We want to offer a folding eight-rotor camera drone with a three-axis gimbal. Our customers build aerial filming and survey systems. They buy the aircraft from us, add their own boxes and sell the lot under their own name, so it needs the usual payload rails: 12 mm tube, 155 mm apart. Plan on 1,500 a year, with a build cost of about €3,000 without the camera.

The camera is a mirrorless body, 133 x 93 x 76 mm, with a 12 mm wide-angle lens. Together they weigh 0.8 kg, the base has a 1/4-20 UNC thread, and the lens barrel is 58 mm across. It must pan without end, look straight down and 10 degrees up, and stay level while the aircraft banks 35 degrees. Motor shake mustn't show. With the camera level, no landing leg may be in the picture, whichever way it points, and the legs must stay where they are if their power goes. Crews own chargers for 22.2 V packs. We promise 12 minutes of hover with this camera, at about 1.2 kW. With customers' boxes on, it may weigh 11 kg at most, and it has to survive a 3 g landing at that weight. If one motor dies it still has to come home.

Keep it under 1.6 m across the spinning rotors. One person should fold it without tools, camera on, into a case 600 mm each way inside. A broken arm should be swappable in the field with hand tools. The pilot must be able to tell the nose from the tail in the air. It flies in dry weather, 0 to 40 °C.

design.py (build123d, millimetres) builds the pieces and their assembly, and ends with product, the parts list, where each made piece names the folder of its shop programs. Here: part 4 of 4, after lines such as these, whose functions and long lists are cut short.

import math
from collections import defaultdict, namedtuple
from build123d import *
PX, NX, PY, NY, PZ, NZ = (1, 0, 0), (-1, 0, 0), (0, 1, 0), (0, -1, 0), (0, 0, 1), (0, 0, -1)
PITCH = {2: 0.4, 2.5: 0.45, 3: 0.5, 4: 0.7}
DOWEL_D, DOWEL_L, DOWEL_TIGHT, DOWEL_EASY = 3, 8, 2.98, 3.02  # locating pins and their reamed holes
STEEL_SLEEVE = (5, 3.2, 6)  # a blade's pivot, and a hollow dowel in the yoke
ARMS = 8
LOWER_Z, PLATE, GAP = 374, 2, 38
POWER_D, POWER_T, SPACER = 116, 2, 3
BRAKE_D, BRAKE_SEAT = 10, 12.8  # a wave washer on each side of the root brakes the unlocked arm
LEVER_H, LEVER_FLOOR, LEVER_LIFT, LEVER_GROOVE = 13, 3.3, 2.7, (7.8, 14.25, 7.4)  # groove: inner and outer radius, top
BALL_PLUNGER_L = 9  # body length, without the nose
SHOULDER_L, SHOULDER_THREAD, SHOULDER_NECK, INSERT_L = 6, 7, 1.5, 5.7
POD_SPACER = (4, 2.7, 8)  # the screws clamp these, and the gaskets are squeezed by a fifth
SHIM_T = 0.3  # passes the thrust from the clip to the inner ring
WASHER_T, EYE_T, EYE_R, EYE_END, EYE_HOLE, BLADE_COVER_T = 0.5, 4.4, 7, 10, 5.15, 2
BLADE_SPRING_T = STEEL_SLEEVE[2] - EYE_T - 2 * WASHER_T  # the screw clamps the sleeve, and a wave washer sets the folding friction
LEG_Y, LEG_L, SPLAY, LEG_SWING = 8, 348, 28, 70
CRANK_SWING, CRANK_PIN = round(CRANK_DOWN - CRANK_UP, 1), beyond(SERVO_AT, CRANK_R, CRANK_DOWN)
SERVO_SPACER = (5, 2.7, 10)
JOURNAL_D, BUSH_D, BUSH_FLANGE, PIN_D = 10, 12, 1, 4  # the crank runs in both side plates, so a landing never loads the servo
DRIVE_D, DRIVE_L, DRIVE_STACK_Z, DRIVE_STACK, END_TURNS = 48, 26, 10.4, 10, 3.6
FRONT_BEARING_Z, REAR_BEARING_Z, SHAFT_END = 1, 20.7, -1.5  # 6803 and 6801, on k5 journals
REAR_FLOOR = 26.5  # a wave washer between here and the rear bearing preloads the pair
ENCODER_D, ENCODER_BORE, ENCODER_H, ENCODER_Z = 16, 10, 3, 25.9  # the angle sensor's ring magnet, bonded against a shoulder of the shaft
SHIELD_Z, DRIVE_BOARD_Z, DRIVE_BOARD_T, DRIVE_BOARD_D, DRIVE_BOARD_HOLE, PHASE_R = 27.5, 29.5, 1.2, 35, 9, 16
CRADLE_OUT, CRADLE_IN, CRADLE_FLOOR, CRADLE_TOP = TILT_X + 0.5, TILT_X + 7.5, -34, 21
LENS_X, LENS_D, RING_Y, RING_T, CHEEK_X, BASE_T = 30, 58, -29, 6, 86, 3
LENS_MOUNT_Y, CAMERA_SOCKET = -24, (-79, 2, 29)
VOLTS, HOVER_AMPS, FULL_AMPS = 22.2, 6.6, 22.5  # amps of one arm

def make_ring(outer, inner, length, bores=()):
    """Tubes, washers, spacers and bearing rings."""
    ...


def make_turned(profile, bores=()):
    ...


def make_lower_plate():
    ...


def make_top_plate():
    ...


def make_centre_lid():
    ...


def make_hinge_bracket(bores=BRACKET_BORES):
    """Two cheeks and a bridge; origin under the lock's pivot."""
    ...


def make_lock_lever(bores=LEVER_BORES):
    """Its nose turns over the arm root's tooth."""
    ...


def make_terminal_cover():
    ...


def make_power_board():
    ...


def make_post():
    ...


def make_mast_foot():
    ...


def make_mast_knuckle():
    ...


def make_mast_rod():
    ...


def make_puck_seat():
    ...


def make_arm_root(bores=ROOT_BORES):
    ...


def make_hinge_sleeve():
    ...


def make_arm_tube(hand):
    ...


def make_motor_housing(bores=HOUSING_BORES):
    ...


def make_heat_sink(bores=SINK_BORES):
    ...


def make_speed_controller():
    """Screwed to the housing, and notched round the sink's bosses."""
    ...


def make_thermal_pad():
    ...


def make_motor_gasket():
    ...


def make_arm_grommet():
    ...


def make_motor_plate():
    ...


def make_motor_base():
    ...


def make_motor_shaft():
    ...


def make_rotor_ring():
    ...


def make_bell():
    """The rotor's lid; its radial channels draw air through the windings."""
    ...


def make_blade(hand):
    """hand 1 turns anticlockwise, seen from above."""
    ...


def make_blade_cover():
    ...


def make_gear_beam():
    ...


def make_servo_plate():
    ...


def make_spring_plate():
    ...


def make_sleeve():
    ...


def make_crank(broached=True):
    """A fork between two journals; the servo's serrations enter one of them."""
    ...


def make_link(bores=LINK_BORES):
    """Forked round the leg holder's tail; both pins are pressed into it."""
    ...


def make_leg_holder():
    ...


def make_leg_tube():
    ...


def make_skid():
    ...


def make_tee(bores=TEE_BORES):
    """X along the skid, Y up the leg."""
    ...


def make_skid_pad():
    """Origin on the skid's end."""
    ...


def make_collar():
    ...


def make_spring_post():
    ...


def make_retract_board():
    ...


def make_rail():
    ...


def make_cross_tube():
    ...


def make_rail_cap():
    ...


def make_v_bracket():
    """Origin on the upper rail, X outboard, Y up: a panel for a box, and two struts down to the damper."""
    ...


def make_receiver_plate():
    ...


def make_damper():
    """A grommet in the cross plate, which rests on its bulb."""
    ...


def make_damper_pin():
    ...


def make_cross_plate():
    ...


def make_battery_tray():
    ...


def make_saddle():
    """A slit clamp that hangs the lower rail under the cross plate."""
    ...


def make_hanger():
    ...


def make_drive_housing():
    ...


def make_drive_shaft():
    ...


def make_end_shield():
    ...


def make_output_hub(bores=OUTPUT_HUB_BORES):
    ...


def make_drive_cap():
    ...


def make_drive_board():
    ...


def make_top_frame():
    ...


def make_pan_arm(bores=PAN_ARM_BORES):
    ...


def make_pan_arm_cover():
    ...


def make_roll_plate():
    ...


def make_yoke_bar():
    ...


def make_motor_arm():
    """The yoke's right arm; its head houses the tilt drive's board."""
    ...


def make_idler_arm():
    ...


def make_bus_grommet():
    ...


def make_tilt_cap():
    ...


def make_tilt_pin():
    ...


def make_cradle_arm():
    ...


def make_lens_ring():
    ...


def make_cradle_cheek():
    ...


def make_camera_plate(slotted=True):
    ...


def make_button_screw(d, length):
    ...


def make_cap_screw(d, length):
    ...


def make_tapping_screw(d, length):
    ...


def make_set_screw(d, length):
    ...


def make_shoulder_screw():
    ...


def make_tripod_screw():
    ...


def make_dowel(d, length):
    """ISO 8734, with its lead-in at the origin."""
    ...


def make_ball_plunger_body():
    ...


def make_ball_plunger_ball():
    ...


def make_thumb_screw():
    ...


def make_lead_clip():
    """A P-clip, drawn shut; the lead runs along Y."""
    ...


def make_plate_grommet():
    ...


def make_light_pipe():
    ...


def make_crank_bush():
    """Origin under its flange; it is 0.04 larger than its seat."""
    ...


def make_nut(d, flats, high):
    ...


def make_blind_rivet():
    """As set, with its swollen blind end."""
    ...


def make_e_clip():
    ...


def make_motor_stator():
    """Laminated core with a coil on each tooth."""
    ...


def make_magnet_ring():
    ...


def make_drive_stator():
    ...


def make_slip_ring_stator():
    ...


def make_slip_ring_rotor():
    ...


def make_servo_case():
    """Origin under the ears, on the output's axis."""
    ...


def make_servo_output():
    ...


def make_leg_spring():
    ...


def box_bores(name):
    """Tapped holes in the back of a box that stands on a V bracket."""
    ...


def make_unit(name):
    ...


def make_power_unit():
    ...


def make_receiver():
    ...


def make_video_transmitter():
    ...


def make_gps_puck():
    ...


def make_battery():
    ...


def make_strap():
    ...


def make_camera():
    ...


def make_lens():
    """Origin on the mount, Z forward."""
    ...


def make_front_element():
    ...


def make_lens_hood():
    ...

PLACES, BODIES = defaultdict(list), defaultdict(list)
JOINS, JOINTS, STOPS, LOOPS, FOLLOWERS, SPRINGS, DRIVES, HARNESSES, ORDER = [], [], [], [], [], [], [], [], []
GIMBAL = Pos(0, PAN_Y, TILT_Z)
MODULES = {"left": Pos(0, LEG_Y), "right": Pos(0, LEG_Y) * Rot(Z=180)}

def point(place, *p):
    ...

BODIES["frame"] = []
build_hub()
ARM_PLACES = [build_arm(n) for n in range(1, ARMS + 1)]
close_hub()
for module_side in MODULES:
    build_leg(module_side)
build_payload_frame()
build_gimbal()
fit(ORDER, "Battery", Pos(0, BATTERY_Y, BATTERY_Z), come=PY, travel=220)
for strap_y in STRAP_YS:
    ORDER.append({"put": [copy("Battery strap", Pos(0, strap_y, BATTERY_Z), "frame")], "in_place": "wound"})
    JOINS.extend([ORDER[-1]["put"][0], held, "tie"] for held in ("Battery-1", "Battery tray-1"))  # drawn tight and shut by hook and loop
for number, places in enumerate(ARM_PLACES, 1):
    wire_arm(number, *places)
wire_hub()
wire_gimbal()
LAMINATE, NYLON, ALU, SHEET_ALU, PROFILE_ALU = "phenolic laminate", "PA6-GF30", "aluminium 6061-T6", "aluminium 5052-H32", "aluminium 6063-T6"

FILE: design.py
CARBON, BLACK, RED, ANODISED, SILVER = "#1b1c1e plastic", "black plastic", "#c4161c plastic", "#202124 anodised", "#c9ccd0 paint"


def made(folder, material, finish, **more):
    return {"folder": folder, "material": material, "finish": finish, **more}


def bought(name, material, finish, grams, **more):
    return {"bought": name, "material": material, "finish": finish, "grams": grams, **more}


def thread(male, d, pitch, start, end):
    return [{"male": male, "d": d, "pitch": pitch, "from": start, "to": end}]


def box_threads(name):
    return [t for b in box_bores(name) for t in thread(False, b.d, PITCH[b.d], list(b.at), list(Vector(b.at) + Vector(b.along) * b.depth))]


MOTOR_SET = "brushless outrunner motor kit 4114, 400 KV, 22.2 V 500 W: wound stator and magnet ring"
DRIVE_SET = "frameless torque motor 40 x 10, bore 17, 0.37 N m at stall, 0.125 N m rated, 24 V"
SERVO = "retract servo 40 x 20, metal gears, 150 deg, 6 V, 3 N m"
SLIP_RING = "capsule slip ring 7.9 x 16, 9 ways, 2 A"
PLUNGER = "ball plunger M4 x 9, slot, steel, 4 to 9 N"
LENS = "wide-angle lens 12 mm f/2 with hood, Micro Four Thirds bayonet"
PIECES = {
    **{name: made(name.lower().replace(" ", "_"), material, finish) for material, finish, names in (
        (LAMINATE, CARBON, ("Lower plate", "Top plate", "Centre lid", "Receiver plate", "Cross plate", "Battery tray", "Arm tube CCW", "Arm tube CW", "Leg tube", "Skid", "Rail", "Cross tube", "Mast rod")),
        (NYLON, BLACK, ("Hinge bracket", "Arm root", "Motor housing", "Blade CCW", "Blade CW", "T joint", "V bracket")),
        (NYLON, RED, ("Lock lever",)),
        ("PC-ABS V0", BLACK, ("Terminal cover",)),
        ("rubber EPDM", "black rubber", ("Skid pad", "Rail cap", "Arm grommet", "Bus grommet")),
        ("silicone", "black rubber", ("Damper", "Motor gasket")),
        ("aluminium A380", "#2c2d30 paint", ("Heat sink",)),
        (SHEET_ALU, ANODISED, ("Motor plate", "Blade cover", "Pan arm cover")),
        (PROFILE_ALU, ANODISED, ("Hanger", "Cradle arm")),
        (ALU, ANODISED, ("Post", "Mast foot", "Mast knuckle", "Gear beam", "Motor base", "Bell", "Servo plate", "Spring plate", "Crank", "Link", "Leg holder", "Spring post", "Damper pin", "Drive housing", "Output hub",
                         "Collar", "Saddle", "Top frame", "Pan arm", "Roll plate", "Yoke bar", "Motor arm", "Idler arm", "Lens ring", "Cradle cheek", "Camera plate")),
        (ALU, "aluminium", ("Puck seat", "End shield", "Drive cap", "Tilt cap")),
        ("aluminium 7075-T6", "aluminium", ("Drive shaft",)),
        ("stainless steel 303", "stainless steel", ("Sleeve", "Tilt pin")),
        ("stainless steel 304", "stainless steel", ("Hinge sleeve",)),
        ("stainless steel 420", "stainless steel", ("Motor shaft",)),
        ("mild steel S235", "#b89a2e paint", ("Rotor ring",)),
        ("FR4", "green", ("Power board", "Speed controller", "Retract board", "Drive board"))) for name in names},
    "Arm root red": made("arm_root", NYLON, RED),
    "Motor housing red": made("motor_housing", NYLON, RED),
    "Blade cover red": made("blade_cover", SHEET_ALU, "#c4161c anodised"),
    **{name: {"bought": f"{standard} {name.split()[-1]}", "finish": finish} for name in PLACES for kind, standard, finish in (
        ("Button screw", "ISO7380", "blackened steel"), ("Bright screw", "ISO7380", "stainless steel"), ("Cap screw", "ISO4762", "stainless steel"), ("Set screw", "ISO4026", "blackened steel"),
        ("Tapping screw", "TAPPING", "blackened steel"), ("Lock nut", "ISO10511", "blackened steel"), ("Nut", "ISO4032", "stainless steel")) if name.startswith(kind)},
    **{name: {"bought": f"BEARING {name.split()[1]}"} for name in PLACES if name.startswith("Bearing")},
    "Insert M3": {"bought": "INSERT M3x5.7"},
    "Wave washer": bought("light wave spring washer 4.3 x 9, 15 N at 0.7, 1.4 free", "spring steel", "blackened steel", 0.1),
    "Blade washer": bought("nylon washer M5, 5.3 x 10 x 0.5", "PA6", "white plastic", 0.03),
    "Blade wave washer": bought("light wave spring washer 5.3 x 10, 40 N at 0.6, 1.4 free", "spring steel", "blackened steel", 0.1),
    "Brake washer": bought("wave spring washer 5.3 x 10 x 0.4, 200 N at 0.7, 1.3 free", "spring steel", "blackened steel", 0.2),
    "Steel sleeve": bought("ground steel spacer sleeve 5 h7 x 3.2 x 6", "stainless steel", "stainless steel", 0.55),
    "Plunger body": bought(PLUNGER, "mild steel", "blackened steel", 0.67, threads=thread(True, 4, 0.7, [0, 0, -BALL_PLUNGER_L], [0, 0, 0])),
    "Plunger ball": bought(PLUNGER, "hardened steel", "hardened steel", 0.064),
    "Thumb screw": bought("knurled thumb screw M3 x 10, with collar, head 12 x 7.5", "stainless steel 303", "blackened steel", 3.7, threads=thread(True, 3, 0.5, [0, 0, 0], [0, 0, -10])),
    "Lead clip": bought("nylon P-clip 10 mm, 10 wide, M4, black", "pa6", BLACK, 0.85, flexible=True),
    "Plate grommet": bought("rubber grommet for a 14 mm hole, 14 x 10, 2 mm panel", "rubber", "black rubber", 0.8),
    "Light pipe": bought("light pipe for a 4 mm hole, 3 long, dome head", "PC", "clear", 0.08),
    "Dowel 3x8": bought("hardened dowel pin 3 m6 x 8, steel, ISO 8734", "hardened steel, 60 HRC", "ground steel", 0.44),
    "E-clip": {"bought": "DIN6799 3.2"},
    "Shoulder screw": bought("shoulder screw 4 x 6, M3, 12.9", "alloy steel 12.9", "blackened steel", 1.7, threads=thread(True, 3, 0.5, [0, 0, -SHOULDER_NECK], [0, 0, -SHOULDER_THREAD])),
    "Tripod screw": bought("camera screw 1/4-20 UNC x 8", "stainless steel", "stainless steel", 3.6, threads=thread(True, 6.35, 1.27, [0, 0, 0], [0, 0, -8])),
    "Blind rivet": bought("blind rivet 3 x 6, dome, aluminium, grip 1.5 to 3.5", "aluminium", "aluminium", 0.2, set=True),
    "Spacer": bought("nylon spacer M3 x 3, outside 6", "PA6", BLACK, 0.1),
    "Pod spacer": bought("aluminium round spacer M2.5 x 8, plain, outside 4", "aluminium", "aluminium", 0.15),
    "Servo spacer": bought("aluminium round spacer M2.5 x 10, plain, outside 5", "aluminium", ANODISED, 0.4),
    "Shim washer": bought("shim washer 4 x 5.6 x 0.3", "stainless steel", "stainless steel", 0.03),
    "Preload washer": bought("wave spring washer for bearing 6801, 20.6 x 17.4 x 0.2, 25 N at 0.8, 1.8 free", "spring steel", "steel", 0.15),
    "Crank bush": bought("flanged plain bush 10 x 12 x 4, flange 18, plastic", "filled pa6 with solid lubricant", "dark grey plastic", 0.4),
    "Dowel 4x12": bought("hardened dowel pin 4 m6 x 12, steel, ISO 8734", "hardened steel, 60 HRC", "ground steel", 1.2),
    "Dowel 4x20": bought("hardened dowel pin 4 m6 x 20, steel, ISO 8734", "hardened steel, 60 HRC", "ground steel", 2),
    "Lead bush": bought("silicone cable sleeve 5.2 x 3.8, 3 long", "silicone", "black rubber", 0.04),
    "Board spacer": bought("nylon spacer M2 x 2, outside 4", "PA6", "white plastic", 0.02),
    "Thermal pad": bought("insulating thermal pad 20 x 5 x 1.5, adhesive", "silicone", "grey rubber", 0.35),
    "Motor stator": bought(MOTOR_SET, "copper on silicon steel", "copper", 92),
    "Magnet ring": bought(MOTOR_SET, "neodymium", "nickel", 15),
    "Drive stator": bought(DRIVE_SET, "copper on silicon steel", "copper", 70),
    "Drive rotor": bought(DRIVE_SET, "steel ring with neodymium magnets", "nickel", 20),
    "Encoder magnet": bought("ring magnet 16 x 10 x 3, N48H, diametral", "neodymium", "nickel", 2.8),
    "Slip ring stator": bought(SLIP_RING, "plastic and gold contacts", BLACK, 2),
    "Slip ring rotor": bought(SLIP_RING, "plastic and gold contacts", BLACK, 2),
    "Servo case": bought(SERVO, "pa6, glass-filled", BLACK, 63.8),
    "Servo output": bought(SERVO, "steel", "steel", 1.2, threads=thread(False, 3, 0.5, [0, 0, 15.4], [0, 0, 9.4])),
    "Leg spring": bought("extension spring 0.8 x 6 with wire trace, 11.5 mm stretched", "stainless steel", "stainless steel", 3),
    "Battery": bought("lithium polymer battery pack 6S 22.2 V 12000 mAh 15C, with protection and thermistor", "lithium polymer cells", "#8d949c plastic", 1650),
    "Battery strap": bought("hook-and-loop strap 20 x 330", "fabric", "black fabric", 6),
    "GPS puck": bought("GPS and compass module, 5 V", "ABS", "#d8dbe0 plastic", 35),
    "Flight controller": bought("flight controller module, 5 V 3 W", "aluminium", "#d9d6d0 paint", 50, threads=box_threads("Flight controller")),
    "Power unit": bought("autopilot power module, 26 V to 5 V 1.5 A, fused", "aluminium", SILVER, 22, threads=box_threads("Power unit")),
    "Receiver": bought("radio receiver module 2.4 GHz, 5 V", "ABS", BLACK, 18),
    "Inertial unit": bought("inertial measurement module with barometer, 5 V", "aluminium", SILVER, 45),
    "Bus hub": bought("CAN bus hub module", "ABS", "#aab0b8 plastic", 8),
    "Status lamp": bought("status LED module, 5 V 0.5 W", "PC", BLACK, 8),
    "Gimbal controller": bought("gimbal control module, 26 V 5 A, fused", "aluminium", ANODISED, 60),
    "Video transmitter": bought("video transmitter module 5.8 GHz, 26 V 2 W", "ABS", BLACK, 25),
    "Shutter module": bought("video and shutter module, 26 V to 5 V", "ABS", BLACK, 8),
    "Gimbal sensor": bought("gimbal inertial sensor module, 5 V", "ABS", BLACK, 30),
    "Camera": bought("mirrorless camera body 133 x 93 x 76", "magnesium and plastic", "#17181a plastic", 560, threads=thread(False, 6.35, 1.27, [0, 0, CRADLE_FLOOR], [0, 0, CRADLE_FLOOR + 7])),
    "Lens": bought(LENS, "aluminium and glass", "#121214 plastic", 230),
    "Lens ring red": bought(LENS, "aluminium", "#c4161c paint", 3),
    "Lens glass": bought(LENS, "glass", "clear", 7),
    "Lens hood": bought(LENS, "PC", "#121214 plastic", 10),
}


def copies(piece, shape):
    return [place * shape for place in PLACES[piece]]


if __name__ == "__main__":
    assembly = Compound(children=[
        *copies("Lower plate", make_lower_plate()),  # Lower plate
        *copies("Post", make_post()),  # Post
        *copies("Button screw M3x8", make_button_screw(3, 8)),  # Button screw M3x8
        *copies("Hinge bracket", make_hinge_bracket()),  # Hinge bracket
        *copies("Insert M3", make_turned(([(4, -INSERT_L), (4, 0)], [(3, -INSERT_L), (3, 0)]))),  # Insert M3
        *copies("Tapping screw 2.9x9.5", make_tapping_screw(2.9, 9.5)),  # Tapping screw 2.9x9.5
        *copies("Plate grommet", make_plate_grommet()),  # Plate grommet
        *copies("Lead clip", make_lead_clip()),  # Lead clip
        *copies("Button screw M4x10", make_button_screw(4, 10)),  # Button screw M4x10
        *copies("Lock nut M4", make_nut(4, 7, 5)),  # Lock nut M4
        *copies("Gear beam", make_gear_beam()),  # Gear beam
        *copies("Servo plate", make_servo_plate()),  # Servo plate
        *copies("Crank bush", make_crank_bush()),  # Crank bush
        *copies("Sleeve", make_sleeve()),  # Sleeve
        *copies("Leg holder", make_leg_holder()),  # Leg holder
        *copies("Link", make_link()),  # Link
        *copies("Dowel 4x12", make_dowel(PIN_D, 12)),  # Dowel 4x12
        *copies("Crank", make_crank()),  # Crank
        *copies("Dowel 4x20", make_dowel(PIN_D, 20)),  # Dowel 4x20
        *copies("Spring plate", make_spring_plate()),  # Spring plate
        *copies("Servo spacer", make_ring(*SERVO_SPACER)),  # Servo spacer
        *copies("Servo case", make_servo_case()),  # Servo case
        *copies("Servo output", make_servo_output()),  # Servo output
        *copies("Button screw M2.5x16", make_button_screw(2.5, 16)),  # Button screw M2.5x16
        *copies("Spacer", make_ring(6, 3.2, SPACER)),  # Spacer
        *copies("Retract board", make_retract_board()),  # Retract board
        *copies("Button screw M2.5x8", make_button_screw(2.5, 8)),  # Button screw M2.5x8
        *copies("Cross tube", make_cross_tube()),  # Cross tube
        *copies("Rail", make_rail()),  # Rail
        *copies("V bracket", make_v_bracket()),  # V bracket
        *copies("Rail cap", make_rail_cap()),  # Rail cap
        *copies("Power board", make_power_board()),  # Power board
        *copies("Terminal cover", make_terminal_cover()),  # Terminal cover
        *copies("Button screw M3x12", make_button_screw(3, 12)),  # Button screw M3x12
        *copies("Lock nut M3", make_nut(3, 5.5, 4)),  # Lock nut M3
        *copies("Inertial unit", make_unit("Inertial unit")),  # Inertial unit
        *copies("Flight controller", make_unit("Flight controller")),  # Flight controller
        *copies("Receiver plate", make_receiver_plate()),  # Receiver plate
        *copies("Receiver", make_receiver()),  # Receiver
        *copies("Power unit", make_power_unit()),  # Power unit
        *copies("Arm tube CCW", make_arm_tube(1)),  # Arm tube CCW
        *copies("Arm grommet", make_arm_grommet()),  # Arm grommet
        *copies("Arm root red", make_arm_root()),  # Arm root red
        *copies("Motor housing red", make_motor_housing()),  # Motor housing red
        *copies("Blind rivet", make_blind_rivet()),  # Blind rivet
        *copies("Pod spacer", make_ring(*POD_SPACER)),  # Pod spacer
        *copies("Motor gasket", make_motor_gasket()),  # Motor gasket
        *copies("Motor base", make_motor_base()),  # Motor base
        *copies("Bearing 684 outer", make_ring(9, 5.7, 4)),  # Bearing 684 outer
        *copies("Bearing 684 inner", make_ring(5.6, 4, 4)),  # Bearing 684 inner
        *copies("Motor stator", make_motor_stator()),  # Motor stator
        *copies("Bell", make_bell()),  # Bell
        *copies("Rotor ring", make_rotor_ring()),  # Rotor ring
        *copies("Magnet ring", make_magnet_ring()),  # Magnet ring
        *copies("Motor shaft", make_motor_shaft()),  # Motor shaft
        *copies("Set screw M2.5x3", make_set_screw(2.5, 3)),  # Set screw M2.5x3
        *copies("Shim washer", make_ring(5.6, 4.05, SHIM_T)),  # Shim washer
        *copies("E-clip", make_e_clip()),  # E-clip
        *copies("Motor plate", make_motor_plate()),  # Motor plate
        *copies("Button screw M3x6", make_button_screw(3, 6)),  # Button screw M3x6
        *copies("Speed controller", make_speed_controller()),  # Speed controller
        *copies("Tapping screw 2.2x6.5", make_tapping_screw(2.2, 6.5)),  # Tapping screw 2.2x6.5
        *copies("Heat sink", make_heat_sink()),  # Heat sink
        *copies("Thermal pad", make_thermal_pad()),  # Thermal pad
        *copies("Light pipe", make_light_pipe()),  # Light pipe
        *copies("Bright screw M2.5x20", make_button_screw(2.5, 20)),  # Bright screw M2.5x20
        *copies("Steel sleeve", make_ring(*STEEL_SLEEVE)),  # Steel sleeve
        *copies("Blade washer", make_ring(10, 5.3, WASHER_T)),  # Blade washer
        *copies("Blade wave washer", make_ring(10, 5.3, BLADE_SPRING_T)),  # Blade wave washer
        *copies("Blade CCW", make_blade(1)),  # Blade CCW
        *copies("Blade cover red", make_blade_cover()),  # Blade cover red
        *copies("Bright screw M3x12", make_button_screw(3, 12)),  # Bright screw M3x12
        *copies("Brake washer", make_ring(BRAKE_D, 5.3, 0.5)),  # Brake washer
        *copies("Button screw M3x10", make_button_screw(3, 10)),  # Button screw M3x10
        *copies("Hinge sleeve", make_hinge_sleeve()),  # Hinge sleeve
        *copies("Button screw M4x35", make_button_screw(4, 35)),  # Button screw M4x35
        *copies("Nut M4", make_nut(4, 7, 3.2)),  # Nut M4
        *copies("Arm tube CW", make_arm_tube(-1)),  # Arm tube CW
        *copies("Blade CW", make_blade(-1)),  # Blade CW
        *copies("Arm root", make_arm_root()),  # Arm root
        *copies("Motor housing", make_motor_housing()),  # Motor housing
        *copies("Blade cover", make_blade_cover()),  # Blade cover
        *copies("Top plate", make_top_plate()),  # Top plate
        *copies("Centre lid", make_centre_lid()),  # Centre lid
        *copies("Mast foot", make_mast_foot()),  # Mast foot
        *copies("Button screw M2.5x5", make_button_screw(2.5, 5)),  # Button screw M2.5x5
        *copies("Mast rod", make_mast_rod()),  # Mast rod
        *copies("Puck seat", make_puck_seat()),  # Puck seat
        *copies("GPS puck", make_gps_puck()),  # GPS puck
        *copies("Mast knuckle", make_mast_knuckle()),  # Mast knuckle
        *copies("Thumb screw", make_thumb_screw()),  # Thumb screw
        *copies("Bus hub", make_unit("Bus hub")),  # Bus hub
        *copies("Status lamp", make_unit("Status lamp")),  # Status lamp
        *copies("Lock lever", make_lock_lever()),  # Lock lever
        *copies("Plunger body", make_ball_plunger_body()),  # Plunger body
        *copies("Plunger ball", make_ball_plunger_ball()),  # Plunger ball
        *copies("Wave washer", make_ring(9, 4.3, SHOULDER_L - PLATE - LEVER_FLOOR)),  # Wave washer
        *copies("Shoulder screw", make_shoulder_screw()),  # Shoulder screw
        *copies("T joint", make_tee()),  # T joint
        *copies("Skid", make_skid()),  # Skid
        *copies("Leg tube", make_leg_tube()),  # Leg tube
        *copies("Cap screw M2.5x35", make_cap_screw(2.5, 35)),  # Cap screw M2.5x35
        *copies("Lock nut M2.5", make_nut(2.5, 5, 2.75)),  # Lock nut M2.5
        *copies("Cap screw M2.5x25", make_cap_screw(2.5, 25)),  # Cap screw M2.5x25
        *copies("Skid pad", make_skid_pad()),  # Skid pad
        *copies("Collar", make_collar()),  # Collar
        *copies("Button screw M4x16", make_button_screw(4, 16)),  # Button screw M4x16
        *copies("Spring post", make_spring_post()),  # Spring post
        *copies("Leg spring", make_leg_spring()),  # Leg spring
        *copies("Battery tray", make_battery_tray()),  # Battery tray
        *copies("Cross plate", make_cross_plate()),  # Cross plate
        *copies("Damper", make_damper()),  # Damper
        *copies("Hanger", make_hanger()),  # Hanger
        *copies("Saddle", make_saddle()),  # Saddle
        *copies("Button screw M2.5x12", make_button_screw(2.5, 12)),  # Button screw M2.5x12
        *copies("Damper pin", make_damper_pin()),  # Damper pin
        *copies("Tapping screw 2.9x25", make_tapping_screw(2.9, 25)),  # Tapping screw 2.9x25
        *copies("Drive housing", make_drive_housing()),  # Drive housing
        *copies("Bearing 6803 outer", make_ring(26, 20.0, 5)),  # Bearing 6803 outer
        *copies("Bearing 6803 inner", make_ring(19.9, 17, 5)),  # Bearing 6803 inner
        *copies("Drive stator", make_drive_stator()),  # Drive stator
        *copies("Drive shaft", make_drive_shaft()),  # Drive shaft
        *copies("Drive rotor", make_ring(24.7, 17, DRIVE_STACK)),  # Drive rotor
        *copies("Bearing 6801 outer", make_ring(21, 15.0, 5)),  # Bearing 6801 outer
        *copies("Bearing 6801 inner", make_ring(14.9, 12, 5)),  # Bearing 6801 inner
        *copies("End shield", make_end_shield()),  # End shield
        *copies("Preload washer", make_ring(20.6, 17.4, REAR_FLOOR - REAR_BEARING_Z - 5)),  # Preload washer
        *copies("Lead bush", make_ring(5.2, 3.8, 3)),  # Lead bush
        *copies("Encoder magnet", make_ring(ENCODER_D, ENCODER_BORE, ENCODER_H)),  # Encoder magnet
        *copies("Board spacer", make_ring(4, 2.2, DRIVE_BOARD_Z - SHIELD_Z)),  # Board spacer
        *copies("Drive board", make_drive_board()),  # Drive board
        *copies("Cap screw M2x6", make_cap_screw(2, 6)),  # Cap screw M2x6
        *copies("Slip ring stator", make_slip_ring_stator()),  # Slip ring stator
        *copies("Slip ring rotor", make_slip_ring_rotor()),  # Slip ring rotor
        *copies("Top frame", make_top_frame()),  # Top frame
        *copies("Output hub", make_output_hub()),  # Output hub
        *copies("Dowel 3x8", make_dowel(DOWEL_D, DOWEL_L)),  # Dowel 3x8
        *copies("Cap screw M2.5x12", make_cap_screw(2.5, 12)),  # Cap screw M2.5x12
        *copies("Gimbal controller", make_unit("Gimbal controller")),  # Gimbal controller
        *copies("Roll plate", make_roll_plate()),  # Roll plate
        *copies("Cradle arm", make_cradle_arm()),  # Cradle arm
        *copies("Bus grommet", make_bus_grommet()),  # Bus grommet
        *copies("Cap screw M2.5x8", make_cap_screw(2.5, 8)),  # Cap screw M2.5x8
        *copies("Shutter module", make_unit("Shutter module")),  # Shutter module
        *copies("Lens ring", make_lens_ring()),  # Lens ring
        *copies("Bright screw M3x10", make_button_screw(3, 10)),  # Bright screw M3x10
        *copies("Camera plate", make_camera_plate()),  # Camera plate
        *copies("Cradle cheek", make_cradle_cheek()),  # Cradle cheek
        *copies("Gimbal sensor", make_unit("Gimbal sensor")),  # Gimbal sensor
        *copies("Camera", make_camera()),  # Camera
        *copies("Tripod screw", make_tripod_screw()),  # Tripod screw
        *copies("Tilt pin", make_tilt_pin()),  # Tilt pin
        *copies("Pan arm", make_pan_arm()),  # Pan arm
        *copies("Video transmitter", make_video_transmitter()),  # Video transmitter
        *copies("Yoke bar", make_yoke_bar()),  # Yoke bar
        *copies("Cap screw M3x14", make_cap_screw(3, 14)),  # Cap screw M3x14
        *copies("Button screw M3x25", make_button_screw(3, 25)),  # Button screw M3x25
        *copies("Pan arm cover", make_pan_arm_cover()),  # Pan arm cover
        *copies("Cap screw M2x5", make_cap_screw(2, 5)),  # Cap screw M2x5
        *copies("Motor arm", make_motor_arm()),  # Motor arm
        *copies("Button screw M3x20", make_button_screw(3, 20)),  # Button screw M3x20
        *copies("Cap screw M2x20", make_cap_screw(2, 20)),  # Cap screw M2x20
        *copies("Tilt cap", make_tilt_cap()),  # Tilt cap
        *copies("Drive cap", make_drive_cap()),  # Drive cap
        *copies("Cap screw M2x10", make_cap_screw(2, 10)),  # Cap screw M2x10
        *copies("Idler arm", make_idler_arm()),  # Idler arm
        *copies("Bearing 688 outer", make_ring(16, 10.7, 5)),  # Bearing 688 outer
        *copies("Bearing 688 inner", make_ring(10.6, 8, 5)),  # Bearing 688 inner
        *copies("Button screw M3x16", make_button_screw(3, 16)),  # Button screw M3x16
        *copies("Cap screw M2.5x5", make_cap_screw(2.5, 5)),  # Cap screw M2.5x5
        *copies("Lens", make_lens()),  # Lens
        *copies("Lens ring red", make_ring(62, 56, 3)),  # Lens ring red
        *copies("Lens glass", make_front_element()),  # Lens glass
        *copies("Lens hood", make_lens_hood()),  # Lens hood
        *copies("Battery", make_battery()),  # Battery
        *copies("Battery strap", make_strap()),  # Battery strap
    ])

    rotors = [f"rotor {n}" for n in range(1, ARMS + 1)]
    legs = [f"{side} retract" for side in MODULES]
    product = {
        "name": "Folding eight-rotor camera drone with three-axis gimbal",
        "yearly": 1500,
        "pieces": PIECES,
        "bodies": dict(BODIES),
        "joins": JOINS,
        "joints": JOINTS,
        "stops": STOPS,
        "loops": LOOPS,
        "followers": FOLLOWERS,
        "springs": SPRINGS,
        "drives": DRIVES,
        "tools": [{"on": "Camera-1", "at": point(GIMBAL, LENS_X, LENS_MOUNT_Y, 0), "payload_kg": 0}],  # the payload is the camera itself
        "harnesses": HARNESSES,
        "order": ORDER,
        "balances": True,
        "show": [
            {"move": dict.fromkeys(rotors, 720), "seconds": 1},
            {"move": {**dict.fromkeys(rotors, 2160), **dict.fromkeys(legs, CRANK_SWING)}, "seconds": 1.5, "steady": True},
            {"move": {**dict.fromkeys(rotors, 3600), "pan": 120, "tilt": -35, "roll": 20}, "seconds": 1.5, "steady": True},
            {"move": {**dict.fromkeys(rotors, 5040), "pan": -60, "tilt": -75, "roll": -20}, "seconds": 1.5, "steady": True},
            {"move": {**dict.fromkeys(rotors, 6480), **dict.fromkeys(legs, 0), "pan": 0, "tilt": 0, "roll": 0}, "seconds": 1.5, "steady": True},
        ],
        "spec": {"grams": 8100, "volts": VOLTS, "watts": 1200, "run_hours": 0.2,  # in hover
                 "loads": [{"on": "Motor plate-1", "newtons": 25, "way": PZ}, {"on": "T joint-1", "newtons": 160, "way": PZ}],  # full thrust; 11 kg landing at 3 g
                 "work": [{"drive": "left retract", "by": "motor", "out": "left leg", "travel": LEG_SWING, "newtons": 450, "rated": 1000}]},
    }
